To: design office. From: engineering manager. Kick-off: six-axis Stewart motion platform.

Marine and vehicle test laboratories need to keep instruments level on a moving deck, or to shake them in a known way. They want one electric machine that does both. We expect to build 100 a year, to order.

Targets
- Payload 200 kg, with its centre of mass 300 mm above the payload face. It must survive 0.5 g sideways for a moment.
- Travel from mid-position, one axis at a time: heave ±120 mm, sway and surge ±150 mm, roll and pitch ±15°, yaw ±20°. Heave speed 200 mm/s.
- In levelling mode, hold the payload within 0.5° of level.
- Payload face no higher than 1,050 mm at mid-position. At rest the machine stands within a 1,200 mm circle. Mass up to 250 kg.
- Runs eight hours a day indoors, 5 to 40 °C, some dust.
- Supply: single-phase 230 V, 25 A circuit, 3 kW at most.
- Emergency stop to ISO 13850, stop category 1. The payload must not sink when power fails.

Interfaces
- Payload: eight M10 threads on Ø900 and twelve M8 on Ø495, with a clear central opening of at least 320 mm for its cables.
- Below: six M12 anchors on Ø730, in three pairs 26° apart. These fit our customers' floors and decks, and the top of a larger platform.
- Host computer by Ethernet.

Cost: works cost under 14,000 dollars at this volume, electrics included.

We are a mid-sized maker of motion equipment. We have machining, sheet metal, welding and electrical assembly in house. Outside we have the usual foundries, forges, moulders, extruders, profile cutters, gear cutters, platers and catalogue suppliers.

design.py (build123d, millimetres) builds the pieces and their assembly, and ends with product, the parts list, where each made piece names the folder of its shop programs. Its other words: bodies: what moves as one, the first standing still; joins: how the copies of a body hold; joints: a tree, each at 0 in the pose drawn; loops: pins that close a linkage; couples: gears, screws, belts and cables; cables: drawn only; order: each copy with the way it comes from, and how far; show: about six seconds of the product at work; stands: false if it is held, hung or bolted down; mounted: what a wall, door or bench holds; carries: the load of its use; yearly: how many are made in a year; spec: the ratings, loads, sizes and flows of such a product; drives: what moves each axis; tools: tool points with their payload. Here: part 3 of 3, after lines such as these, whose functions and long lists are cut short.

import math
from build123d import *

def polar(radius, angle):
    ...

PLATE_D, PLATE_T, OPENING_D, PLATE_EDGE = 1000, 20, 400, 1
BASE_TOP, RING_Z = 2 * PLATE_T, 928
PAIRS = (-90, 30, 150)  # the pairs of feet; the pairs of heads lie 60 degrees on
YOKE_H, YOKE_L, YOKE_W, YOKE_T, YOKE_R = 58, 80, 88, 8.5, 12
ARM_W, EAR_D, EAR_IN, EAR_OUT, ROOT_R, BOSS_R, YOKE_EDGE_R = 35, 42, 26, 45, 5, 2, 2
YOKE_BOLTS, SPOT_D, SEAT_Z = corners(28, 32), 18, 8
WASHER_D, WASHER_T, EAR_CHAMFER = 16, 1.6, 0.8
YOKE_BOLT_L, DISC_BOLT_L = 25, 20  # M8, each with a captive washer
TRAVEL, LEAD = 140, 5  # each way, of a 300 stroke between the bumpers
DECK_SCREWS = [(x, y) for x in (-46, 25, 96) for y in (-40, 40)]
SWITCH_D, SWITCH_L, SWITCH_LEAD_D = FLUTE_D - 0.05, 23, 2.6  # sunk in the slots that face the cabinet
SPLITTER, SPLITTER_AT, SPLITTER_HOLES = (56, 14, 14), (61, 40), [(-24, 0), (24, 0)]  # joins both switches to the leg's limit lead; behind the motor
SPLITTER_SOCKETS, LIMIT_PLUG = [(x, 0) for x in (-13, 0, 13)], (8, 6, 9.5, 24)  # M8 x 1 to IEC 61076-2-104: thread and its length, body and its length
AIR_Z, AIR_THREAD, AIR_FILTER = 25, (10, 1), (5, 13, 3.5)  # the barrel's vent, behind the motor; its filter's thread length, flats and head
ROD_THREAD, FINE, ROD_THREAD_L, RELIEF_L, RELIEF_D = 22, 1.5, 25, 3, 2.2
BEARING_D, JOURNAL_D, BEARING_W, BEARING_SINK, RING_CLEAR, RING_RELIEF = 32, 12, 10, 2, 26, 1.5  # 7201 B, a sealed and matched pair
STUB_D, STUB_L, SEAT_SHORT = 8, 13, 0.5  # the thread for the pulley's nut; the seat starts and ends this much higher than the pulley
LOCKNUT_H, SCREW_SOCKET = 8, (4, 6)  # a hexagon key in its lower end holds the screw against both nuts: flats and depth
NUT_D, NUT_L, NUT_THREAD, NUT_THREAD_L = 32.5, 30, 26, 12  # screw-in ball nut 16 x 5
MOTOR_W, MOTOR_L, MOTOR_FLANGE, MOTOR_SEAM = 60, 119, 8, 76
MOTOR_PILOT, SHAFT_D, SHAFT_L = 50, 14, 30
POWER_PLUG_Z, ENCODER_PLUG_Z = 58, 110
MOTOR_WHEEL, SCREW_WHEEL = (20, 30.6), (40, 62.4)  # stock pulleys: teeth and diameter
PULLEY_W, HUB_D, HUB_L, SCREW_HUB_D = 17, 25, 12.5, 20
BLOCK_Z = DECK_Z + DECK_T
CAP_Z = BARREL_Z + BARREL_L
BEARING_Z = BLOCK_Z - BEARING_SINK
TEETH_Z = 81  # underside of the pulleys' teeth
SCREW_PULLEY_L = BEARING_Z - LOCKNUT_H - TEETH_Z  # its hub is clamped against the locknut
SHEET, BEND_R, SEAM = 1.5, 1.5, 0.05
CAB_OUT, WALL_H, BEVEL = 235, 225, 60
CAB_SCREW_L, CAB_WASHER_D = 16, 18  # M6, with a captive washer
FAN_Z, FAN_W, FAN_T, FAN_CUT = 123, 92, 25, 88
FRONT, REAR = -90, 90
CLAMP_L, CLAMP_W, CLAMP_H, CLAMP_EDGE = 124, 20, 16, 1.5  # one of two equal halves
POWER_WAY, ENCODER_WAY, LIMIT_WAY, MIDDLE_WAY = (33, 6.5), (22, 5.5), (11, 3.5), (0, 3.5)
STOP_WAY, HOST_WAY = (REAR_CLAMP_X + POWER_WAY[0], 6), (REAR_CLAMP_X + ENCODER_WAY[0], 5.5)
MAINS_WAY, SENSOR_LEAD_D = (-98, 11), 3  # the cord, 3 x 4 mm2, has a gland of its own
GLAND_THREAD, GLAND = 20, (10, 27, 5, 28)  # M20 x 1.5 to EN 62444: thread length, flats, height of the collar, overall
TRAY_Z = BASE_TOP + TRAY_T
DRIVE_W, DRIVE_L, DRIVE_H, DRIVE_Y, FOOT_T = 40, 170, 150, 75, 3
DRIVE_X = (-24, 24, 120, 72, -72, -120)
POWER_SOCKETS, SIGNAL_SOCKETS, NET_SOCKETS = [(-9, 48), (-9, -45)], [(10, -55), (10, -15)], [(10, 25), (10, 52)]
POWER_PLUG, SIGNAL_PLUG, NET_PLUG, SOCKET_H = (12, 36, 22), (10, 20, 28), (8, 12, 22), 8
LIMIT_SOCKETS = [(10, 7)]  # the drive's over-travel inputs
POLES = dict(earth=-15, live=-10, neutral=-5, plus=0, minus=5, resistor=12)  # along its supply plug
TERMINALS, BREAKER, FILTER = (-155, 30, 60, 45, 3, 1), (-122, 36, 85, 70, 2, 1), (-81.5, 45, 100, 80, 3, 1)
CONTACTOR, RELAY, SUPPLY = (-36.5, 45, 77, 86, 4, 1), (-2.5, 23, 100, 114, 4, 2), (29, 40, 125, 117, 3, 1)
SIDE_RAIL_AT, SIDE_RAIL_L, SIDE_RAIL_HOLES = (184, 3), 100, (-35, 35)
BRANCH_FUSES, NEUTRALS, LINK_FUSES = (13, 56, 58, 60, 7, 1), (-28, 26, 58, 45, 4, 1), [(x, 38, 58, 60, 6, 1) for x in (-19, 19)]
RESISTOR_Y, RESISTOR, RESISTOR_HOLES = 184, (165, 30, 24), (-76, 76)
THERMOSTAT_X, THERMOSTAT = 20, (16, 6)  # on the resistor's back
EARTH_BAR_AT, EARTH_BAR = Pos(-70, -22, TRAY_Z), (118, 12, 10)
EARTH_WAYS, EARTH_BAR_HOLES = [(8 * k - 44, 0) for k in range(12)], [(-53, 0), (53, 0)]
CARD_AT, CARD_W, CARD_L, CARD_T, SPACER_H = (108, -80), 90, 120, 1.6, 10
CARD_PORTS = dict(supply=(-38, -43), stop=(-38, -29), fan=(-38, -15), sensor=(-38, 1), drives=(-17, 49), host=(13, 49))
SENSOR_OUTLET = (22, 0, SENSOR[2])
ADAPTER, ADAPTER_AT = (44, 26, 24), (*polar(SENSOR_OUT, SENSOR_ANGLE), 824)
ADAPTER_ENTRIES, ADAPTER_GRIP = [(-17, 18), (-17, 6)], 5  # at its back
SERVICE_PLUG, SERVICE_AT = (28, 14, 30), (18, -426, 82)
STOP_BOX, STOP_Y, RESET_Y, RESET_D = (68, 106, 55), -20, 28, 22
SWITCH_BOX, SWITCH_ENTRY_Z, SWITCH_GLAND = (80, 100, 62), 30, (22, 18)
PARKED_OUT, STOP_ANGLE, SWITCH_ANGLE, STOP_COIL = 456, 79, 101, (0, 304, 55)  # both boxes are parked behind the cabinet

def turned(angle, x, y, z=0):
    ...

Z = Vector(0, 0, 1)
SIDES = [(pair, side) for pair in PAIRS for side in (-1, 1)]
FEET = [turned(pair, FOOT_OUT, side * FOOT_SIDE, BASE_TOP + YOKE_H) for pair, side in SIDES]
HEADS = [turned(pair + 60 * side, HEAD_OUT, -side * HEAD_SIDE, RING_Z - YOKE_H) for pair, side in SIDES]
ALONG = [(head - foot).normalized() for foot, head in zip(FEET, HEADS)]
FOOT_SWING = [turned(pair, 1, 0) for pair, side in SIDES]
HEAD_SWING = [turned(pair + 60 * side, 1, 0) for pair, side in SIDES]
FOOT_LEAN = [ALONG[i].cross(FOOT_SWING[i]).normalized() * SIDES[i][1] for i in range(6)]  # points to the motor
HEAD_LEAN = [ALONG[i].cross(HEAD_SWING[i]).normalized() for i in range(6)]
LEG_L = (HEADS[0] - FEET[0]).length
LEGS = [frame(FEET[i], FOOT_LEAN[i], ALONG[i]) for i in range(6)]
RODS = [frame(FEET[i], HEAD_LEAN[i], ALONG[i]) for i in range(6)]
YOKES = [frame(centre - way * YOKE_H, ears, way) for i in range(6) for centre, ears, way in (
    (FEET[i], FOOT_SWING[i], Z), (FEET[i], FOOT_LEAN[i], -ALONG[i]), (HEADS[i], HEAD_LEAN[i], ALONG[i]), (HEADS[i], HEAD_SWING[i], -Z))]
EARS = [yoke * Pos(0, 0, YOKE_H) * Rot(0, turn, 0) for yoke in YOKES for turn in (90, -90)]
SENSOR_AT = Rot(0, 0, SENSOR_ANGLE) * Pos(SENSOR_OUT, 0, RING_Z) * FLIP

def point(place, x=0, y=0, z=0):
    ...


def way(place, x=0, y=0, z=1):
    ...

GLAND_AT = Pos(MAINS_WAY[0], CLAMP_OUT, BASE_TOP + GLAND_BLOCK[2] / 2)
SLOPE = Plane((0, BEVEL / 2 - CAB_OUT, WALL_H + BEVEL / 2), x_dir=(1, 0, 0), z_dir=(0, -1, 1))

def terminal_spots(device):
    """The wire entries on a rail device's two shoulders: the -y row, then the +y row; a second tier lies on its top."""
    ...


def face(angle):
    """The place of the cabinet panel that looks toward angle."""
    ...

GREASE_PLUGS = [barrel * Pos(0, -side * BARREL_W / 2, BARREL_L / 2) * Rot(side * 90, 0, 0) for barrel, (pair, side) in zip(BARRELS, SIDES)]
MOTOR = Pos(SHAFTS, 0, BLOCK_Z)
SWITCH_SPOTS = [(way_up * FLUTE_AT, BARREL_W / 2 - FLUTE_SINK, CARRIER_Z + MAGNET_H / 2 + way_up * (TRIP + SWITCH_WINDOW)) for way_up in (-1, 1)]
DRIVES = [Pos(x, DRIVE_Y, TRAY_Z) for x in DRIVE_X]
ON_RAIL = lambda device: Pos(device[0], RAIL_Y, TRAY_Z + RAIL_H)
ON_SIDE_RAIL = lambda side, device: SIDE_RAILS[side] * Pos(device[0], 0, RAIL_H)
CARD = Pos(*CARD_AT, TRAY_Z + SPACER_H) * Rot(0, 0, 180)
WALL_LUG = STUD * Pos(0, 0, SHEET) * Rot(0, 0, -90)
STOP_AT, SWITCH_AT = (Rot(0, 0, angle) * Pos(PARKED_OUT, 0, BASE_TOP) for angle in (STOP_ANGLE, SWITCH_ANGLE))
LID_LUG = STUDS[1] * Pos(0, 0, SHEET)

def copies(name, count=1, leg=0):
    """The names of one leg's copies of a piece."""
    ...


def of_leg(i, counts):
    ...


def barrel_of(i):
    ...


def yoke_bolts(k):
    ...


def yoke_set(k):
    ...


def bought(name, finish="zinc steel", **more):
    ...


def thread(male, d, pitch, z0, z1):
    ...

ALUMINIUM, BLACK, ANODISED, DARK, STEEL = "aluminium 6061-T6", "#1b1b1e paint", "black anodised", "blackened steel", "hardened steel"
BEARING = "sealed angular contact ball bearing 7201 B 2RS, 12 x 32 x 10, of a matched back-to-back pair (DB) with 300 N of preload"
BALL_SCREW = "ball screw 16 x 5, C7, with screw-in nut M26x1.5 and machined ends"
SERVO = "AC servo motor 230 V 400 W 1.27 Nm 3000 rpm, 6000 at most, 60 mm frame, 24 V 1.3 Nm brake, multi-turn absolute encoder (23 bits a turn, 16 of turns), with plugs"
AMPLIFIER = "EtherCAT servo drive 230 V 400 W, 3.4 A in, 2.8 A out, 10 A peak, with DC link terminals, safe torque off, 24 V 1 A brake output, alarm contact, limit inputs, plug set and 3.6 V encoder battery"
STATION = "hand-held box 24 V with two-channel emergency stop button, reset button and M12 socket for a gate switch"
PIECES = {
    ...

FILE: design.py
    "Bearing outer ring": bought(BEARING, "steel", material=STEEL), "Bearing inner ring": bought(BEARING, "steel", material=STEEL),
    "Locknut": bought("slotted bearing locknut M12x1, self-locking", DARK, material="steel", threads=[thread(False, JOURNAL_D, 1, 0, -LOCKNUT_H)]),
    "Wiper": bought("metal-cased polyurethane rod wiper 25 x 33 x 5/7", "black rubber", material="TPU"),
    "Ball screw": bought(BALL_SCREW, "steel", material=STEEL, threads=[thread(True, JOURNAL_D, 1, SCREW_PULLEY_L + SEAT_SHORT, BEARING_Z - TEETH_Z + 1), thread(True, STUB_D, 1.25, -STUB_L, SEAT_SHORT)]),

    "Ball nut": bought(BALL_SCREW, "steel", material=STEEL, threads=[thread(True, NUT_THREAD, FINE, 0, NUT_THREAD_L)]), "Tip clip": bought("DIN6799 7", DARK),
    "Guide band": bought("split piston guide band 40 x 37 x 12", "brown plastic", material="PTFE", flexible=True),
    "Magnet": bought("piston ring magnet 39 x 32 x 4, north face marked", "dark grey plastic", material="bonded NdFeB", grams=9),
    "Limit switch": bought("magnetic cylinder switch 24 V, unipolar, normally closed, for a 4 mm C-slot, with its clamp screw and M8 lead", "light grey plastic", grams=1),
    "Limit splitter": bought("passive M8 sensor splitter 24 V, two three-pole ways to one four-pole", "black plastic", grams=18,
                             threads=[{"male": False, "d": LIMIT_PLUG[0], "pitch": 1, "from": [x, y, SPLITTER[2]], "to": [x, y, SPLITTER[2] - LIMIT_PLUG[1]]} for x, y in SPLITTER_SOCKETS]),
    "Limit plug": bought("keyed M8 sensor plug, moulded on its lead", "black plastic", grams=4, threads=[thread(True, LIMIT_PLUG[0], 1, 0, 1 - LIMIT_PLUG[1])]),
    "Splitter screw": bought("ISO4762 M3x20", DARK),
    "Vent filter": bought("flat breather M10x1 with sintered filter, 40 um", DARK, material="steel", threads=[thread(True, *AIR_THREAD, 0, -AIR_FILTER[0])]),
    "Carrier set screw": bought("ISO4026 M4x5", DARK), "Pulley set screw": bought("ISO4026 M4x5", DARK), "Jam nut": bought("ISO4035 M16x1.5", DARK),
    "Motor case": bought(SERVO, BLACK, grams=1150), "Motor rotor": bought(SERVO, "steel", material="steel", grams=330),
    "Motor plug": bought(SERVO, "black plastic", grams=12), "Encoder plug": bought(SERVO, "black plastic", grams=8),
    "Earth strap": bought("earth strap of tinned copper braid, with M5 and M3 eyes 23 apart", "tin", material="copper"), "Strap screw": bought("ISO4762 M3x6"),
    "Motor screw": bought("ISO4762 M5x25"), "Motor key": bought("DIN6885 A 5x5x18 key", "steel", material="steel"), "Screw key": bought("DIN6885 A 3x3x20 key", "steel", material="steel"),
    "Motor pulley": bought("stock timing pulley AT5, 20 teeth, for a 16 belt, two flanges, bored 14 H7 with keyway and M4 thread", "aluminium", material=ALUMINIUM,
                           threads=[{"male": False, "d": 4, "pitch": 0.7, "from": [0, -HUB_D / 2, HUB_L / 2], "to": [0, -SHAFT_D / 2, HUB_L / 2]}]),
    "Screw pulley": bought("stock timing pulley AT5, 40 teeth, for a 16 belt, no flanges, bored 10 H7 with keyway", "aluminium", material=ALUMINIUM),
    # its eight teeth in mesh carry 310 N at 3000 rpm; the motor pulls 80 rated and 240 at its peak
    "Belt": bought("toothed belt 16 AT5 / 280, high-power polyurethane with steel cord", "black rubber", material="TPU", grams=16),
    "Clamp screw": bought("ISO4762 M6x45", DARK), "Lid nut": bought("CLINCH M4"), "Gland screw": bought("ISO4762 M6x55", DARK), "Lid screw": bought("ISO7380 M4x8", DARK),
    "Cabinet screw": bought(f"socket cap screw M6 x {CAB_SCREW_L}, 8.8, with large captive washer (ISO 10644)", DARK, material="bolt steel 23MnB4", threads=[thread(True, 6, 1, 0, WASHER_T - CAB_SCREW_L)]),
    "Cord gland": bought("cable gland M20x1.5 with strain relief, for cords of 10 to 14", "black plastic", material="PA6", threads=[thread(True, GLAND_THREAD, FINE, 0, -GLAND[0])]),
    "Handle": bought("snap-in flush pull 114 x 50", "black plastic", material="ABS"),
    "Fan": bought("fan 92 x 25, 24 V 3 W", "black plastic", grams=100), "Fan guard": bought("wire finger guard for a 92 mm fan", DARK, material="steel"),
    "Fan screw": bought("ISO4762 M4x35", DARK), "Fan nut": bought("ISO10511 M4"),
    "Earth stud": bought("STUD M5x12"), "Earth nut": bought("ISO7040 M5"),
    "Earth lug": bought("ring terminal M5, 2.5 mm2", "tin", material="copper"), "Earth bar screw": bought("ISO4762 M4x16"),
    "Earth bar": bought("earth terminal bar, twelve ways of 10 mm2", "brass", material="brass"),
    "Mounting screw": bought("ISO4762 M6x20"), "Drive screw": bought("ISO4762 M4x10"), "Rail screw": bought("ISO4762 M4x8"),
    "Servo drive": bought(AMPLIFIER, "dark grey plastic", grams=800), "Power plug": bought(AMPLIFIER, "orange plastic", grams=14),
    "Signal plug": bought(AMPLIFIER, "black plastic", grams=10), "Bus plug": bought(AMPLIFIER, "green plastic", grams=3), "Encoder battery": bought(AMPLIFIER, "black plastic", grams=15),
    "Input plug": bought(AMPLIFIER, "black plastic", grams=3),
    "Braking resistor": bought("aluminium-cased braking resistor 50 ohm 200 W with a thermostat that opens at 150 C", "aluminium", grams=300),
    "Rail": bought("top-hat rail EN 60715 35 x 7.5", material="steel"), "Side rail": bought(f"top-hat rail EN 60715 35 x 7.5, {SIDE_RAIL_L} long", material="steel"),
    "Branch fuses": bought("rail terminal block 250 V: a 6 mm2 feed terminal bridged (41 A) to six fuse terminals, each with a 6.3 x 32 fuse T 10 A", "grey plastic", grams=170),
    "Neutral terminals": bought("rail terminal block N, eight bridged ways of 4 mm2, 32 A", "blue plastic", grams=45),
    "Link fuses": bought("rail terminal block of six bridged fuse terminals, each with a 5 x 20 fuse T 6.3 A for 400 V DC", "grey plastic", grams=110),
    "Mains terminals": bought("rail terminal block L N PE, 4 mm2, 32 A", "grey plastic", grams=45),
    "Breaker": bought("two-pole circuit breaker 230 V 25 A, curve C", "white plastic", grams=240),
    "Main switch": bought("enclosed two-pole rotary switch-disconnector 250 V 32 A, padlockable, with glands", "light grey plastic", grams=300),
    "End stop": bought("snap-on end stop for a 35 mm rail", "grey plastic", material="PA6"),
    "Mains filter": bought("rail-mounted mains filter 250 V 30 A", "grey plastic", grams=450),
    "Contactor": bought("contactor 230 V 32 A, 24 V coil, with mirror contact", "light grey plastic", grams=500),
    "Safety relay": bought("two-channel safety relay 24 V 6 A, 16 terminals, monitored reset, two instant and two delayed contacts", "yellow plastic", grams=200),
    "Power supply": bought("rail power supply 230 V to 24 V 10 A 240 W, fused, with short-circuit shut-down", "dark grey plastic", grams=600),
    "Spacer": bought("hexagon spacer M3 x 10, male-female", "brass", material="brass", threads=[thread(True, 3, 0.5, 0, -6), thread(False, 3, 0.5, SPACER_H, SPACER_H - 7)]),
    "Card screw": bought("ISO4762 M3x6"), "Sensor screw": bought("ISO4762 M4x25"),
    "Tilt sensor": bought("inertial tilt sensor 24 V 1 W, RS-485", "#d8c8b0 plastic", grams=110),
    "Lead adapter": bought("in-line RS-485 isolator on the sensor lead", "aluminium", grams=30),
    "Service plug": bought("five-way terminal plug, 5.08 pitch, 12 A", "#14804a plastic", grams=9),
    "Stop button": bought(STATION, "yellow plastic", grams=260), "Reset button": bought(STATION, "blue plastic", grams=5),
}
for name, piece in PIECES.items():
    if "bought" not in piece:
        piece["folder"] = name.lower().replace(" ", "_")

# The lead adapter hangs on the sensor's lead and the service plug lies on a coil; they are counted with the ring and the base
BODIES = {"base": ["Deck plate-1", "Base plate-1"],
          "ring": ["Top ring-1", "Tilt sensor-1", "Lead adapter-1", *copies("Sensor screw", 2), *[copy for k in range(3, 24, 4) for copy in yoke_set(k)]]}
JOINTS, LOOPS, COUPLES, DRIVEN, JOINS = [], [], [], [], []
# The working space is the card's, as on any platform of this kind; the legs' own stops don't bound it. The card refuses a pose or a jog unless every stroke is within
#   TRAVEL, every joint within JOINT_ANGLE, and shift / 200, tilt / 20 and yaw / 30 have a root sum of squares of 1 at most. The singular pose lies at 90 degrees of yaw.
JOINT_ANGLE = 40  # each axis of a universal joint, from straight; the yokes themselves meet at 48 on both axes
MOTOR_NM, PEAK_NM, TOP_RPM, EFFICIENCY = 1.27, 3.8, 6000, 0.88
MM_A_TURN = LEAD * MOTOR_WHEEL[0] / SCREW_WHEEL[0]
NEWTONS_PER_NM = 2000 * math.pi / MM_A_TURN * EFFICIENCY


def pivot(name, on, moves, centre, axis, straight, now):
    bent = math.degrees(math.atan2(axis.dot(straight.cross(now)), straight.dot(now)))
    return {"name": name, "type": "hinge", "on": on, "moves": moves, "at": centre, "axis": axis, "range": [round(-JOINT_ANGLE - bent), round(JOINT_ANGLE - bent)]}


for i, n in enumerate(range(1, 7)):
    BODIES[f"foot cross {n}"], BODIES[f"head cross {n}"] = [f"Joint cross-{2 * n - 1}"], [f"Joint cross-{2 * n}"]
    BODIES[f"cylinder {n}"] = yoke_set(4 * i + 1) + [barrel_of(i)] + of_leg(i, {
        "Belt housing": 1, "Limit switch": 2, "Bearing shim": 1, "Dowel": 2, "Motor plate": 1, "Plate screw": 6, "Bearing block": 1, "Block screw": 4, "Bearing outer ring": 2, "Lower bumper": 1,
        "Vent filter": 1, "Grease plug": 1, "Front cap": 1, "Cap screw": 4, "Rod bush": 1, "Wiper": 1, "Upper bumper": 1, "Motor case": 1, "Motor plug": 1, "Encoder plug": 1,
        "Motor screw": 4, "Earth strap": 1, "Strap screw": 1, "Nut bar": 2, "Belt": 1, "Limit splitter": 1, "Splitter screw": 2, "Limit plug": 3})
    BODIES[f"rod {n}"] = yoke_set(4 * i + 2) + of_leg(i, {
        "Rod": 1, "Ball nut": 1, "Nut carrier": 1, "Guide band": 1, "Magnet": 1, "Carrier set screw": 2, "Rod end": 1, "Rod pin": 1, "Jam nut": 1, "Rod disc": 1})
    BODIES[f"screw {n}"] = of_leg(i, {
        "Ball screw": 1, "Bearing inner ring": 2, "Locknut": 1, "Tip bush": 1, "Tip clip": 1, "Screw pulley": 1, "Screw key": 1, "Pulley washer": 1, "Pulley nut": 1})
    BODIES[f"rotor {n}"] = of_leg(i, {"Motor rotor": 1, "Pulley set screw": 1, "Motor pulley": 1, "Motor key": 1})
    foot_cross, head_cross = (ALONG[i] - axis * axis.dot(ALONG[i]) for axis in (FOOT_SWING[i], HEAD_SWING[i]))
    JOINTS += [
        pivot(f"foot swing {n}", "base", f"foot cross {n}", FEET[i], FOOT_SWING[i], Z, foot_cross),
        pivot(f"foot lean {n}", f"foot cross {n}", f"cylinder {n}", FEET[i], FOOT_LEAN[i], foot_cross, ALONG[i]),
        # the rod has no key: it turns in the barrel as the two universal joints ask; that also moves the nut, 0.6 at most, which the card corrects
        {"name": f"leg {n}", "type": "turn-slide", "on": f"cylinder {n}", "moves": f"rod {n}", "at": point(LEGS[i], z=CAP_Z), "axis": ALONG[i],
         "range": {"slide": [-TRAVEL, TRAVEL], "turn": [-45, 45]}},
        pivot(f"head lean {n}", f"rod {n}", f"head cross {n}", HEADS[i], HEAD_LEAN[i], ALONG[i], head_cross),
        {"name": f"screw turn {n}", "type": "hinge", "on": f"cylinder {n}", "moves": f"screw {n}", "at": point(LEGS[i], z=BLOCK_Z), "axis": ALONG[i]},
        {"name": f"motor turn {n}", "type": "hinge", "on": f"cylinder {n}", "moves": f"rotor {n}", "at": point(LEGS[i] * MOTOR), "axis": ALONG[i]}]
    if n == 1:  # the other five swings have the same range, but close the loops
        JOINTS.append(pivot("head swing 1", "head cross 1", "ring", HEADS[i], HEAD_SWING[i], head_cross, Z))
    else:
        LOOPS += [{"between": [f"head cross {n}", "ring"], "at": point(ear, z=EAR_IN - 5), "axis": HEAD_SWING[i]} for ear in EARS[8 * i + 6:8 * i + 8]]  # both trunnions
    COUPLES += [{"follows": f"screw turn {n}", "drive": f"leg {n}.slide", "ratio": -360 / LEAD, "between": [f"Ball screw-{n}", f"Ball nut-{n}"], "unit": True},
                {"follows": f"motor turn {n}", "drive": f"screw turn {n}", "between": [f"Motor pulley-{n}", f"Screw pulley-{n}"], "belt": f"Belt-{n}"}]
    # with the payload's centre 300 over the ring, a leg bears 0.44 kN as drawn and 1.4 kN at worst in the working space, or 3.2 kN there for a moment at 0.5 g sideways
    # the rated force holds to half the speed, and half of it at full speed; the brake holds 3.3 kN without help from friction
    DRIVEN.append({"joint": f"leg {n}.slide", "by": [f"Motor case-{n}", f"Motor rotor-{n}"], "rated": round(MOTOR_NM * NEWTONS_PER_NM, -2),
                   "peak": round(PEAK_NM * NEWTONS_PER_NM, -2), "speed": TOP_RPM * MM_A_TURN / 60, "brake": True})
    JOINS += [[f"{a}-{n}", f"{b}-{n}", how] for a, b, how in (
        ("Rod bush", "Front cap", "press"), ("Wiper", "Front cap", "press"), ("Upper bumper", "Front cap", "glue"), ("Lower bumper", "Bearing block", "glue"),
        ("Magnet", "Nut carrier", "glue"), ("Guide band", "Nut carrier", "snap"), ("Rod end", "Rod", "glue"), ("Rod pin", "Rod end", "press"), ("Tip clip", "Ball screw", "snap"))]
    JOINS += [[switch, barrel_of(i), "clamp"] for switch in copies("Limit switch", 2, i)]
    JOINS += [[dowel, f"Belt housing-{n}", "press"] for dowel in copies("Dowel", 2, i)]
JOINS += [[f"{piece}-{k + 1}", f"Yoke-{k // 2 + 1}", how] for k in range(48) for piece, how in (("Needle cup", "press"), ("Circlip", "snap"))]
PANELS = ["Entry panel-1", "Rear panel-1", "Entry panel-2", "Side panel-2", "Front panel-1", "Side panel-1"]  # round the cabinet from 30 degrees
ON_THE_RAILS = {"Rail-1": ["Mains terminals-1", "Breaker-1", "Mains filter-1", "Contactor-1", "Safety relay-1", "Power supply-1", *copies("End stop", 2)],
                "Side rail-1": ["Branch fuses-1", "Neutral terminals-1", *copies("End stop", 2, 1)], "Side rail-2": [*copies("Link fuses", 2), *copies("End stop", 2, 2)]}
JOINS += [[PANELS[k - 1], PANELS[k], "weld"] for k in range(6)]  # TIG corner seams, ground flush
JOINS += [[f"Lid nut-{k + 1}", PANELS[k], "press"] for k in range(6)]
JOINS += [["Earth stud-1", "Rear panel-1", "press"], ["Earth stud-2", "Lid-1", "press"]]
JOINS += [["Handle-1", "Front panel-1", "snap"], ["Handle-2", "Rear panel-1", "snap"]]  # they lift the hood, not the machine
# both boxes are parked on their leads; in use they hang outside the fence that the moving legs need
JOINS += [[box, "Base plate-1", "rests"] for box in ("Stop button-1", "Main switch-1")]
JOINS += [[device, rail, "snap"] for rail, devices in ON_THE_RAILS.items() for device in devices]


# Order of assembly. All screws, set screws and rod threads outside the cabinet are set with medium threadlocker.
# Yokes are bolted down before their cross goes in, so that a straight driver reaches the bolts, and the cups are pressed with a C-frame. Only the ring's bolts need an offset driver.
# The legs are propped until the ring is bolted on
def put(names, direction=None, travel=60, **more):
    step = {"put": [names] if isinstance(names, str) else names, **more}
    return step if direction is None else {**step, "from": direction, "travel": travel}


def group(name, steps, direction=None, travel=60, **more):
    return [{"group": name, "steps": steps}, put("@" + name, direction, travel, **more)]


SWING_CENTRE, SWING, SWING_OUT, SWING_L = (-28, 0, YOKE_H - 36), 22, 28, 26  # a trunnion goes deep into one ear, and the other swings in over the second


def joint_steps(j, fitted=()):
    """Universal joint j, whose first yoke is bolted down: the cross into it, the other yoke over that with what is fitted to it, then cups and circlips."""
    first, second, yoke = YOKES[2 * j], YOKES[2 * j + 1], f"Yoke-{2 * j + 2}"
    over_it = dict(turn={"at": point(second, *SWING_CENTRE), "axis": way(second, 0, 1, 0), "angle": SWING},
                   path=[way(second * Rot(0, SWING - SWING_OUT, 0), -SWING_L, 0, 0), way(second * Rot(0, SWING, 0), 0, 0, -90)])
    steps = [put(f"Joint cross-{j + 1}", turn={"at": point(first, *SWING_CENTRE), "axis": way(first, 0, -1, 0), "angle": SWING},
                 path=[way(first * Rot(0, -SWING_OUT, 0), SWING_L, 0, 0), way(first, 0, 0, 60)]),
             *(group(f"yoke {2 * j + 2}", [*fitted, *yoke_steps(2 * j + 1)], **over_it) if fitted else [put(yoke, **over_it)])]
    return steps + [put(f"{piece}-{k + 1}", way(EARS[k]), 70 if k % 4 < 2 else 35) for piece in ("Needle cup", "Circlip") for k in range(4 * j, 4 * j + 4)]


def yoke_steps(k):
    """The bare yoke k goes on its seat and is bolted down."""
    return [put(f"Yoke-{k + 1}", way(YOKES[k]), 20), put(yoke_bolts(k), way(YOKES[k]), 100)]


def ring_bolt_steps(k):
    """The bolts come in from the side, and go up into yoke k's flange."""
    return [put(name, path=[way(YOKES[k], 0, 0, YOKE_BOLT_L + 2), way(YOKES[k], 3 * x, y, 0)]) for name, (x, y) in zip(yoke_bolts(k), YOKE_BOLTS)]


def leg_steps(i):
    n, up, down, across = i + 1, ALONG[i], -ALONG[i], way(RODS[i], 1, 0, 0)
    one = lambda name, *how, **more: put(f"{name}-{n}", *how, **more)
    each = lambda name, count, *how: put(copies(name, count, i), *how)
    spindle = [put([f"Ball screw-{n}", f"Ball nut-{n}"]), *group(f"carrier {n}", [one("Nut carrier"), one("Magnet", down, 15)], up, 270), one("Guide band", in_place="opened"),
               one("Tip bush", up, 20), one("Tip clip", -FOOT_LEAN[i], 20),
               *group(f"rod {n}", [one("Rod"), one("Rod end", up, 30), one("Rod pin", across, 30)], up, 200), each("Carrier set screw", 2, across, 15)]
    motor = [put(of_leg(i, {"Motor case": 1, "Motor rotor": 1, "Motor plug": 1, "Encoder plug": 1})), one("Motor key", FOOT_LEAN[i], 30),
             one("Motor pulley", down, 35), one("Pulley set screw", way(LEGS[i], 0, 1, 0), 35)]
    cylinder = [
        one("Bearing block"), one("Bearing shim", down, 30), *[put([f"Bearing outer ring-{k}", f"Bearing inner ring-{k}"], down, 30) for k in (2 * n - 1, 2 * n)], one("Lower bumper", up, 15),
        *group(f"spindle {n}", spindle, up, 100), one("Locknut", down, 60), put(barrel_of(i), up, 630), one("Grease plug", way(GREASE_PLUGS[i]), 15), one("Vent filter", FOOT_LEAN[i], 15),
        each("Limit switch", 2, up, 380), one("Motor plate", down, 60), each("Block screw", 4, down, 55),
        *group(f"cap {n}", [one("Front cap"), one("Rod bush", down, 40), one("Wiper", up, 15), one("Upper bumper", down, 15)], up, 245), each("Cap screw", 4, up, 40),
        *group(f"motor {n}", motor, up, 130), one("Earth strap", up, 140), each("Nut bar", 2, down, 40), each("Motor screw", 4, up, 140), one("Strap screw", up, 140),
        one("Screw key", FOOT_LEAN[i], 20), one("Screw pulley", down, 45), one("Pulley washer", down, 20), one("Pulley nut", down, 20),
        one("Belt", in_place="threaded"),  # hooked round both pulleys while the motor is slack in its slots
        one("Limit splitter", up, 130), each("Splitter screw", 2, up, 130), put(copies("Limit plug", 3, i)[:2], up, 130),
        one("Jam nut", up, 35), *group(f"head joint {n}", [one("Rod disc"), *yoke_steps(4 * i + 2), *joint_steps(2 * i + 1)], up, 30)]
    screws = [put(copies("Plate screw", 6, i)[row::2], path=[up * 30, way(LEGS[i], 0, DECK_SCREWS[row][1] / 2, 0), up * 800]) for row in (0, 1)]
    return [*yoke_steps(4 * i), *joint_steps(2 * i, [one("Belt housing"), each("Dowel", 2, up, 20)]), *group(f"leg {n}", cylinder, up, 55), *screws,
            put(f"Limit plug-{3 * n}", up, 130)]


FRONT_WAY, REAR_WAY = turned(FRONT, 1, 0), turned(REAR, 1, 0)
PANEL_WAYS = [turned(30 + 60 * k, 1, 0) for k in range(6)]


def panel_steps(k):
    """Clinch nuts and stud are pressed in before the panels are welded."""
    stud = [put("Earth stud-1", REAR_WAY, 20)] if PANELS[k] == "Rear panel-1" else []
    return [put(PANELS[k]), put(f"Lid nut-{k + 1}", -Z, 15), *stud]


LID = [put("Lid-1"), put("Earth stud-2", Z, 20), put("Earth lug-2", -Z, 20), put("Earth nut-2", -Z, 20)]
SHELL = [
    *[step for k in range(6) for step in group(f"panel {k + 1}", panel_steps(k), PANEL_WAYS[k] if k else None, 150)],
    *[put(name, path=[REAR_WAY * -70, Z * -100]) for name in ("Earth lug-1", "Earth nut-1")],
    *[put(f"Handle-{k + 1}", way(face(angle) * SLOPE.location), 35) for k, angle in enumerate((FRONT, REAR))],
    put("Fan-1", -FRONT_WAY, 40), put("Fan guard-1", FRONT_WAY, 20), put(copies("Fan screw", 4), FRONT_WAY, 45), put(copies("Fan nut", 4), -FRONT_WAY, 15)]
ELECTRICS = [
    put("Mounting plate-1"), put(list(ON_THE_RAILS), Z), put(copies("Rail screw", 6), Z), put("Earth bar-1", Z), put(copies("Earth bar screw", 2), Z),
    *[put(device, Z, 150) for devices in ON_THE_RAILS.values() for device in devices],
    *[put(of_leg(i, {"Servo drive": 1, "Power plug": 2, "Signal plug": 2, "Bus plug": 2, "Input plug": 1, "Encoder battery": 1}), Z, 200) for i in range(6)], put("Braking resistor-1", Z, 200),
    put(copies("Drive screw", 14), Z, 200), put(copies("Spacer", 4), Z), put("Control card-1", Z, 150), put(copies("Card screw", 4), Z, 150)]
# all leads are plugged in and laid on the lower liners while the hood is off
BASE = [put("Base plate-1"), *group("electrics", ELECTRICS, Z, 50), put(copies("Mounting screw", 4), Z, 200),
        *[put(copies(piece, 8)[half::2], Z) for piece, half in (("Cable clamp", 0), ("Clamp liner", 0), ("Clamp liner", 1), ("Cable clamp", 1))], put(copies("Clamp screw", 8), Z),
        *group("cord entry", [put("Gland block-1"), put("Cord gland-1", REAR_WAY, 20)], Z), put(copies("Gland screw", 2), Z, 70),
        *group("cabinet", SHELL, Z, 250), put(copies("Cabinet screw", 6), Z), *group("lid", LID, Z), put(copies("Lid screw", 6), Z)]
ORDER = [put("Deck plate-1"), *group("base", BASE, Z, 50), *[put(copies(piece, 12), Z) for piece in ("Rim washer", "Lock washer", "Rim bolt")],
         *[step for i in range(6) for step in leg_steps(i)],
         put("Top ring-1", Z), *[step for k in range(3, 24, 4) for step in ring_bolt_steps(k)],
         put("Tilt sensor-1", -Z, 40), put(copies("Sensor screw", 2), -Z, 40), put("Lead adapter-1", -Z, 40), put("Service plug-1", FRONT_WAY, 100),
         put(["Stop button-1", "Reset button-1"], path=[Z * 30, REAR_WAY * 150]), put("Main switch-1", path=[Z * 30, REAR_WAY * 150])]


# Cables
CLAMP_Z, RISER = BASE_TOP + CLAMP_H, 188  # the leads' height in the clamps, and how far from the centre they rise behind them


def laid(points, radius, body="base"):
    """Points and directions along a run whose corners are rounded; a fourth number gives a corner its own radius."""
    spots = [Vector(*tuple(p)[:3]) for p in points]
    ways = [(b - a).normalized() for a, b in zip(spots, spots[1:])]
    run = [[body, spots[0], ways[0]]]
    for given, corner, before, after in zip(points[1:], spots[1:], ways, ways[1:]):
        reach = (*given, radius)[3] * math.tan(math.radians(before.get_angle(after)) / 2)
        if (corner - before * reach - run[-1][1]).dot(before) > 1:
            run.append([body, corner - before * reach, before])
        if reach > 0.5:
            run.append([body, corner + after * reach, after])
    return run + [[body, spots[-1], ways[-1]]]


def coil(x, y, radius, start, quarters, z0, z1, tilt=0.0):
    """The corners of a flat coil, wound anticlockwise."""
    spots = [polar(radius * math.sqrt(2), start + 90 * k) for k in range(quarters)]
    return [(x + u, y + v, z0 + (z1 - z0) * k / (quarters - 1) + tilt * u, radius) for k, (u, v) in enumerate(spots)]


def over(z, start, end):
    return [(*tuple(start)[:2], z), (*tuple(end)[:2], z), end]


def cable(d, through, finish="black rubber"):
    return {"d": d, "finish": finish, "through": through}


def wire(d, colour, start, end, z):
    """A wire from one upright entry over to another."""
    return cable(d, laid([start, *over(z, start, end)], 3.3 * d), colour + " plastic")


def entries(device, place):
    return [point(place, x, y, z - 6) for x, y, z in terminal_spots(device)]


def plug_top(i, socket, plug, dy=0):
    return point(DRIVES[i], socket[0], socket[1] + dy, DRIVE_H - SOCKET_H + plug[2])


def port(name):
    return point(CARD, *CARD_PORTS[name], CARD_T)


def jack(name, out):
    """From a network jack straight out over the card's edge."""
    return [point(CARD, CARD_PORTS[name][0], y, CARD_T + 4) for y in (CARD_PORTS[name][1], CARD_L / 2 + out)]


def at_rear(lead_way, y, z=CLAMP_Z):
    """A point in line with a groove of the rear clamp, or with the gland."""
    return lead_way[0], y, z


def pole(i, name):
    return plug_top(i, POWER_SOCKETS[0], POWER_PLUG, POLES[name])


def to_drive(i, lead_way, fall, socket, height):
    """From where a leg's lead falls, through the clamp and over to its drive."""
    (pair, side), (across, d) = SIDES[i], lead_way
    run = [*fall, (CAB_OUT + 36, across, CLAMP_Z), (RISER, across, CLAMP_Z)]
    run = [(*turned(pair, x, side * y, z), *more) for x, y, z, *more in run]
    return laid(run + over(height, run[-1], socket), 3.3 * d)


def on_cylinder(i, d, run):
    """A run in a leg's own frame, with y toward the cabinet."""
    return laid([point(LEGS[i], x, SIDES[i][1] * y, z) for x, y, z in run], 3.3 * d, f"cylinder {i + 1}")


def splitter_plug(k):
    return SPLITTER_AT[0] + SPLITTER_SOCKETS[k][0], SPLITTER_AT[1], BLOCK_Z + SPLITTER[2] + LIMIT_PLUG[3]


def motor_lead(i, lead_way, plug_z, swing_out, *onward):
    """From a motor's plug, in a loop down to the base, twice round the coil and on to its drive."""
    body, plug = f"cylinder {i + 1}", LEGS[i] * MOTOR * Pos(MOTOR_W / 2 + 8, 0, plug_z)
    return cable(lead_way[1], [[body, plug.position, -ALONG[i]], [body, point(plug, *swing_out), way(plug * Rot(0, 148, 0))], *to_drive(i, lead_way, *onward)])


def switch_lead(i, k):
    """From the lower or upper limit switch along its slot, out of the slot's mouth and over to its plug on the splitter."""
    (x, y, z), way_up, level = SWITCH_SPOTS[k], 2 * k - 1, 210 + 4 * k
    run = [(x, y, z - way_up * SWITCH_L / 2), (x, y, level + 12 * way_up), *over(level, (x, SPLITTER_AT[1]), splitter_plug(k))]
    return cable(SWITCH_LEAD_D, on_cylinder(i, SWITCH_LEAD_D, run))


def limit_lead(i, *onward):
    """From the splitter round the motor's corner, down to the base tied to the encoder lead, and on to its drive."""
    run = [splitter_plug(2), (*splitter_plug(2)[:2], 206), (111, SPLITTER_AT[1], 206), (111, 4, 198), (121, 4, 182)]
    return cable(LIMIT_WAY[1], on_cylinder(i, LIMIT_WAY[1], run) + to_drive(i, LIMIT_WAY, *onward))


# Rails: 230 V single phase, 25 A, wired on site to the lockable main switch at the cord's far end; then terminals (32 A), breaker (C 25 A), filter (30 A) and contactor (32 A), all in 4 mm2.
#   It is sized on input current: at an efficiency of 0.85 and a power factor of 0.6 a drive takes 3.4 A at its rating, and all six with the power supply 21.5 A (3 kW).
#   The contactor feeds the branch fuses and the neutral terminals. Each drive has its own live (fuse T 10 A), neutral and earth in 1.5 mm2; no plug carries another drive's current.
#   DC link, 325 V: each drive joins the common link by a fuse T 6.3 A in each pole, in 1.5 mm2. A drive that loses its mains while it is enabled gives an alarm.
#   24 V, 10 A, in 1 mm2, from the power supply to the safety relay, the drives' logic (0.5 A each), which so stays alive in a stop, and the card; the card makes 5 V and 3.3 V for itself.
# Motors 1 to 6 (2.8 A, 9 A peak): drive 1 to 6, by the power lead (three phases, the earth of the motor's case, and a brake pair, all 0.5 mm2).
# Brakes (24 V, 0.3 A each): the brake output of the motor's own drive, fed through the safety relay. It closes the brake, within 30 ms by its varistor, whenever that drive
#   gives up torque: on an alarm, a lost bus or a hung card.
# Encoders: the same drive, by the encoder lead; the drive's battery keeps the count of turns. A leg finds its zero on its lower switch after a change of belt, motor or battery.
# Limit switches (two a leg, 24 V): each plugs into the leg's splitter; from there a four-core limit lead, plugged at both ends, goes to the drive's own over-travel inputs.
#   They answer to one pole only, so the magnet's reversed field beyond the window doesn't trip them. A leg on its bumper reads open, and may only move off it.
# Tilt sensor: the card's RS-485 port and 24 V, by the hanging lead. Fan: the card's fan output. Host: the card's Ethernet port, by the blue lead.
# Stop button, and the gate switch that plugs into its box: both channels of the safety relay. One channel also runs through the six drives' alarm contacts, so one fault stops all.
#   A disabled drive is set to take a missing mains as no fault: its alarm contact closes on the 24 V alone, so the relay can be reset while the contactor is open.
#   After a drive's alarm the card clears it over the bus, and the stop button is pushed and released, so that both channels have opened.
#   The relay's first instant contact makes the drives brake; 0.2 s later its delayed contacts open the contactor, the safe torque off inputs and the brake supply.
# Reset button: the relay's monitored start input, in series with the contactor's mirror contact; nothing starts again without it, nor with a welded pole.
# Service plug: the relay's second instant contact, volt-free, which tells the platform beneath that this one has stopped. The card reads the relay's signal output.
# Braking resistor: drive 1, whose DC link all drives share. Its thermostat lies in series with the contactor's coil, and so cuts the mains if it overheats.
# Earth: the terminals to the earth bar, and from there one core each to filter, supply, every drive and the studs of hood and lid.
#   A strap joins each motor plate to its motor's case; the metal is bared under both its eyes.
# The fan's plug and the hood's earth lug are taken off through the hatch before the hood is lifted.
# Cores that run together (24 V and 0 V, the stop channels, the resistor's pair) are drawn as one lead
CABLES = []
for i, (pair, side) in enumerate(SIDES):
    lift = 7 * (side > 0)
    power_fall = [(275, 284, 60), (246, 296, 29), (209, 329, 28), (178, 296, 28), (220, 270, 30), (243, 246, 48), (292, 170, 45), (329, 98, 44 + lift),
                  *coil(338, 0, 76, 180, 7, 44 + lift, 66 + lift), (369, 76, 72 + lift), (318, 72, 76)]
    encoder_fall = [(222, 268, 110), (200, 272, 43), (280, 168, 43), (325, 85, 56 + lift), *coil(338, 0, 69, 180, 7, 62 + lift, 88 + lift), (367, 69, 92), (322, 62, 88)]
    limit_fall = [(219, 272, 110), (193, 272, 42), (275, 165, 42), (310, 83, 42), (310, LIMIT_WAY[0], 42)]
    CABLES += [motor_lead(i, POWER_WAY, POWER_PLUG_Z - 20, (14, 0, -32), power_fall, plug_top(i, POWER_SOCKETS[1], POWER_PLUG), 262),
               motor_lead(i, ENCODER_WAY, ENCODER_PLUG_Z - 12, (17, 0, -34), encoder_fall, plug_top(i, SIGNAL_SOCKETS[0], SIGNAL_PLUG), 274),
               limit_lead(i, limit_fall, plug_top(i, LIMIT_SOCKETS[0], NET_PLUG), 280), switch_lead(i, 0), switch_lead(i, 1)]
ROW = sorted(range(6), key=lambda i: DRIVE_X[i])  # the drives from left to right
for a, b in zip(ROW, ROW[1:]):  # logic supply, stop signals, brake supply and alarm loop; EtherCAT
    CABLES += [wire(5, "yellow", plug_top(a, SIGNAL_SOCKETS[1], SIGNAL_PLUG, 6), plug_top(b, SIGNAL_SOCKETS[1], SIGNAL_PLUG, -6), 238),
               wire(5, "orange", plug_top(b, NET_SOCKETS[1], NET_PLUG), plug_top(a, NET_SOCKETS[0], NET_PLUG), 232)]
MAINS, SWITCH, CHOKE, MAIN_RELAY, SAFETY, PSU = (entries(device, ON_RAIL(device)) for device in (TERMINALS, BREAKER, FILTER, CONTACTOR, RELAY, SUPPLY))
EARTH = [point(EARTH_BAR_AT, x, y, EARTH_BAR[2] - 6) for x, y in EARTH_WAYS]
# of each side rail's two rows of entries, the first lies toward +x
LIVE, NEUTRAL, PLUS, MINUS = (entries(device, ON_SIDE_RAIL(side, device)) for side, device in ((-1, BRANCH_FUSES), (-1, NEUTRALS), (1, LINK_FUSES[0]), (1, LINK_FUSES[1])))
FEEDS, FEED_D, BRANCH_D = (LIVE[0], NEUTRAL[0]), 4, 3  # wires of 4 and 1.5 mm2
CORD_END = MAINS[4] + Vector(0, 0, 60)
for k, colour in enumerate(("brown", "blue")):
    CABLES += [wire(FEED_D, colour, *run, z + 5 * k) for *run, z in (
        (MAINS[k], SWITCH[k], 140), (SWITCH[2 + k], CHOKE[3 + k], 150), (CHOKE[k], MAIN_RELAY[k], 152), (CHOKE[k], PSU[k], 186), (MAIN_RELAY[4 + k], FEEDS[k], 168))]
for k, i in enumerate(ROW):  # each drive's own branch, and its two poles of the DC link
    CABLES += [wire(BRANCH_D, "brown", LIVE[6 - k], pole(i, "live"), 230 + 2 * k), wire(BRANCH_D, "blue", NEUTRAL[(7, 6, 5, 3, 2, 1)[k]], pole(i, "neutral"), 241 + 3 * k),
               wire(BRANCH_D, "green", EARTH[6 + k], pole(i, "earth"), 226),
               wire(BRANCH_D, "red", PLUS[6 + k], pole(i, "plus"), 310 - 3 * k), wire(BRANCH_D, "black", MINUS[6 + k], pole(i, "minus"), 306 - 3 * k)]
CABLES += [cable(FEED_D, [["base", CORD_END, -Z], ["base", entry + Vector(0, 0, 10), -Z], ["base", entry, -Z]], colour + " plastic") for entry, colour in zip(MAINS[3:], ("brown", "blue", "green"))]
LUG_END, FAN_LEAD, STOP_LEAD = point(WALL_LUG, 16, 0, 3), (30, SHEET + FAN_T - CAB_OUT, BASE_TOP + FAN_Z - 33), point(STOP_AT, -STOP_BOX[0] / 2, 0, 12)
SERVICE_IN, SERVICE_END = Vector(MIDDLE_WAY[0], -RISER, CLAMP_Z), Vector(SERVICE_AT) + (SERVICE_PLUG[0] / 2 - 4, 2, 0)
SENSOR_IN = [(*turned(PAIRS[2], x, MIDDLE_WAY[0], z), 10) for x, z in ((CAB_OUT + 12, 130), (CAB_OUT + 12, CLAMP_Z), (RISER, CLAMP_Z))]
CORD_IN, CORD_OUT = (at_rear(MAINS_WAY, y, GLAND_AT.position.Z) for y in (172, 320))
UPPER_ENTRY, LOWER_ENTRY = (Vector(ADAPTER_AT) + (x, -ADAPTER_GRIP, z) for x, z in ADAPTER_ENTRIES)
RESISTOR_LEAD, SENSOR_LEAD = (-60, RESISTOR_Y, TRAY_Z + RESISTOR[2]), point(SENSOR_AT, *SENSOR_OUTLET) - Z * 5
CUT_OUT = [(THERMOSTAT_X + dx, RESISTOR_Y, TRAY_Z + RESISTOR[2] + THERMOSTAT[1]) for dx in (-4, 4)]
CABLES += [
    wire(FEED_D, "green", MAINS[2], EARTH[1], 140), wire(FEED_D, "green", EARTH[3], CHOKE[5], 162), wire(FEED_D, "green", EARTH[4], PSU[2], 208),

    cable(3.2, laid([EARTH[2], *over(288, EARTH[2], (60, 70, 288))[:2], point(LID_LUG, 60, 0, 3), point(LID_LUG, 16, 0, 3)], 11), "green plastic"),
    cable(3.2, laid([EARTH[0], *over(130, EARTH[0], (-147, -16))[:2], (-147, 60, 130), (-142, 170, 130), (-122, 205, 120), (LUG_END.X - 25, LUG_END.Y, LUG_END.Z), LUG_END], 11), "green plastic"),
    wire(2.5, "red", SAFETY[13], CUT_OUT[1], 282), wire(2.5, "red", CUT_OUT[0], MAIN_RELAY[6], 286), wire(2.5, "black", MAIN_RELAY[2], SAFETY[1], 176),
    wire(2.5, "violet", SAFETY[11], MAIN_RELAY[3], 182), wire(2.5, "violet", MAIN_RELAY[7], SAFETY[5], 176),
    wire(4, "red", PSU[5], SAFETY[7], 184), wire(4, "red", PSU[4], port("supply"), 190), wire(4, "red", PSU[3], plug_top(ROW[0], SIGNAL_SOCKETS[1], SIGNAL_PLUG), 254),
    wire(4, "yellow", SAFETY[2], port("stop"), 196), wire(4, "yellow", SAFETY[4], plug_top(ROW[0], SIGNAL_SOCKETS[1], SIGNAL_PLUG, -6), 246),
    wire(4, "yellow", plug_top(ROW[-1], SIGNAL_SOCKETS[1], SIGNAL_PLUG, 6), SAFETY[15], 244),
    cable(5, laid([*jack("drives", 35), *over(250, jack("drives", 35)[1], plug_top(ROW[-1], NET_SOCKETS[0], NET_PLUG))], 17), "orange plastic"),
    wire(5, "white", RESISTOR_LEAD, pole(0, "resistor"), 250),
    *[cable(1.6, laid([Vector(p) + (0, 0, k) for p in (FAN_LEAD, (42, -170, FAN_LEAD[2]), (75, -160, FAN_LEAD[2]))] + over(FAN_LEAD[2] + k, port("fan"), port("fan") + (0, 2 * k, 0))[1:], 9), colour)
      for k, colour in ((1, "red plastic"), (-1, "black plastic"))],
    cable(MIDDLE_WAY[1], laid([SAFETY[3], *over(190, SAFETY[3], SERVICE_IN), SERVICE_IN + (0, -64, 0), (-8, -300, 106), (-40, -390, 106), SERVICE_END + (-58, 0, 0), SERVICE_END], 17)),
    cable(STOP_WAY[1], laid([STOP_LEAD, point(STOP_AT, -76, 0, 12), *coil(*STOP_COIL, 135, 27, STOP_LEAD.Z, 92), (STOP_COIL[2], 345, 96), at_rear(STOP_WAY, 345, 84), at_rear(STOP_WAY, 295),
                             at_rear(STOP_WAY, RISER), *over(256, at_rear(STOP_WAY, RISER), SAFETY[0])], 20)),
    cable(SENSOR_LEAD_D, laid([SENSOR_LEAD, SENSOR_LEAD - Z * 10, UPPER_ENTRY + (0, 34, 26), UPPER_ENTRY + (0, 34, 0), UPPER_ENTRY], 10, "ring")),
    # the sensor's lead hangs in a bight beside the hood, which it draws on as the ring rises
    cable(SENSOR_LEAD_D, [*laid([LOWER_ENTRY, LOWER_ENTRY + (0, 34, 0), LOWER_ENTRY + (9, 34, -36)], 10, "ring"),
                          *laid([(-165, -105, 400), (-176, -105, 335), (-262, -50, 275), (-290, -30, 70), (-270, 50, 70), *SENSOR_IN, *over(268, SENSOR_IN[-1], port("sensor"))], 25)]),
    cable(MAINS_WAY[1], laid([CORD_END, *over(294, CORD_END, CORD_IN), CORD_OUT, (-190, 255, 160), (-325, -70, 284), (-260, -85, 320), (-185, -55, 334),
                              *coil(-38, -22, 128, 270, 10, 333, 362), (-86, 207, 352), (-84, 268, 250), point(SWITCH_AT, -160, 0, SWITCH_ENTRY_Z), point(SWITCH_AT, -SWITCH_BOX[0] / 2, 0, SWITCH_ENTRY_Z)], 36)),
    cable(HOST_WAY[1], laid([*jack("host", 38), *over(286, jack("host", 38)[1], at_rear(HOST_WAY, RISER)), at_rear(HOST_WAY, 285), at_rear(HOST_WAY, 275, 260), (10, 215, 316), (-60, 155, 372), (-95, 100, 380),
                             *coil(-64, -40, 86, 180, 22, 370, 384, -0.11), (10, -10, 378), (-30, 20, 378)], 20), "#1565e0 plastic")]


def pose(shift=(0, 0, 0), turn=(0, 0, 0), seconds=0.8):
    """The legs' strokes that put the ring in a pose."""
    centre = Pos(0, 0, RING_Z - YOKE_H)
    place = Pos(*shift) * centre * Rot(*turn) * centre.inverse()
    return {"move": {f"leg {i + 1}.slide": round((point(place, *HEADS[i]) - FEET[i]).length - LEG_L, 1) for i in range(6)}, "seconds": seconds}


SHOW = [pose((0, 0, 110), seconds=0.6), pose((0, 0, -100), seconds=1), pose(turn=(16, 0, 0)), pose(turn=(0, 16, 0)), pose(turn=(-16, 0, 0)), pose(turn=(0, -16, 0)),
        pose(turn=(0, 0, 22), seconds=0.7), pose((120, 0, 0), seconds=0.6), pose(seconds=0.5)]
PAYLOAD_KG = 200

product = {
    "name": "Six-axis Stewart motion platform",
    "yearly": 100,
    "pieces": PIECES,
    "bodies": BODIES,
    "joins": JOINS,
    "joints": JOINTS,
    "loops": LOOPS,
    "couples": COUPLES,
    "drives": DRIVEN,
    "tools": [{"on": "Top ring-1", "at": [0, 0, RING_Z + PLATE_T], "payload_kg": PAYLOAD_KG}],
    "carries": [{"on": ["Top ring-1"], "newtons": PAYLOAD_KG * 9.81}],
    # six M12 bolts hold it to the floor or to the platform beneath: its own drives could tip it
    "stands": False,
    "mounted": ["Deck plate-1"],
    "cables": CABLES,
    "order": ORDER,
    "show": SHOW,
    "spec": {"grams": 200000, "size": [None, PLATE_D, RING_Z + PLATE_T], "volts": 230, "watts": 3000},
}
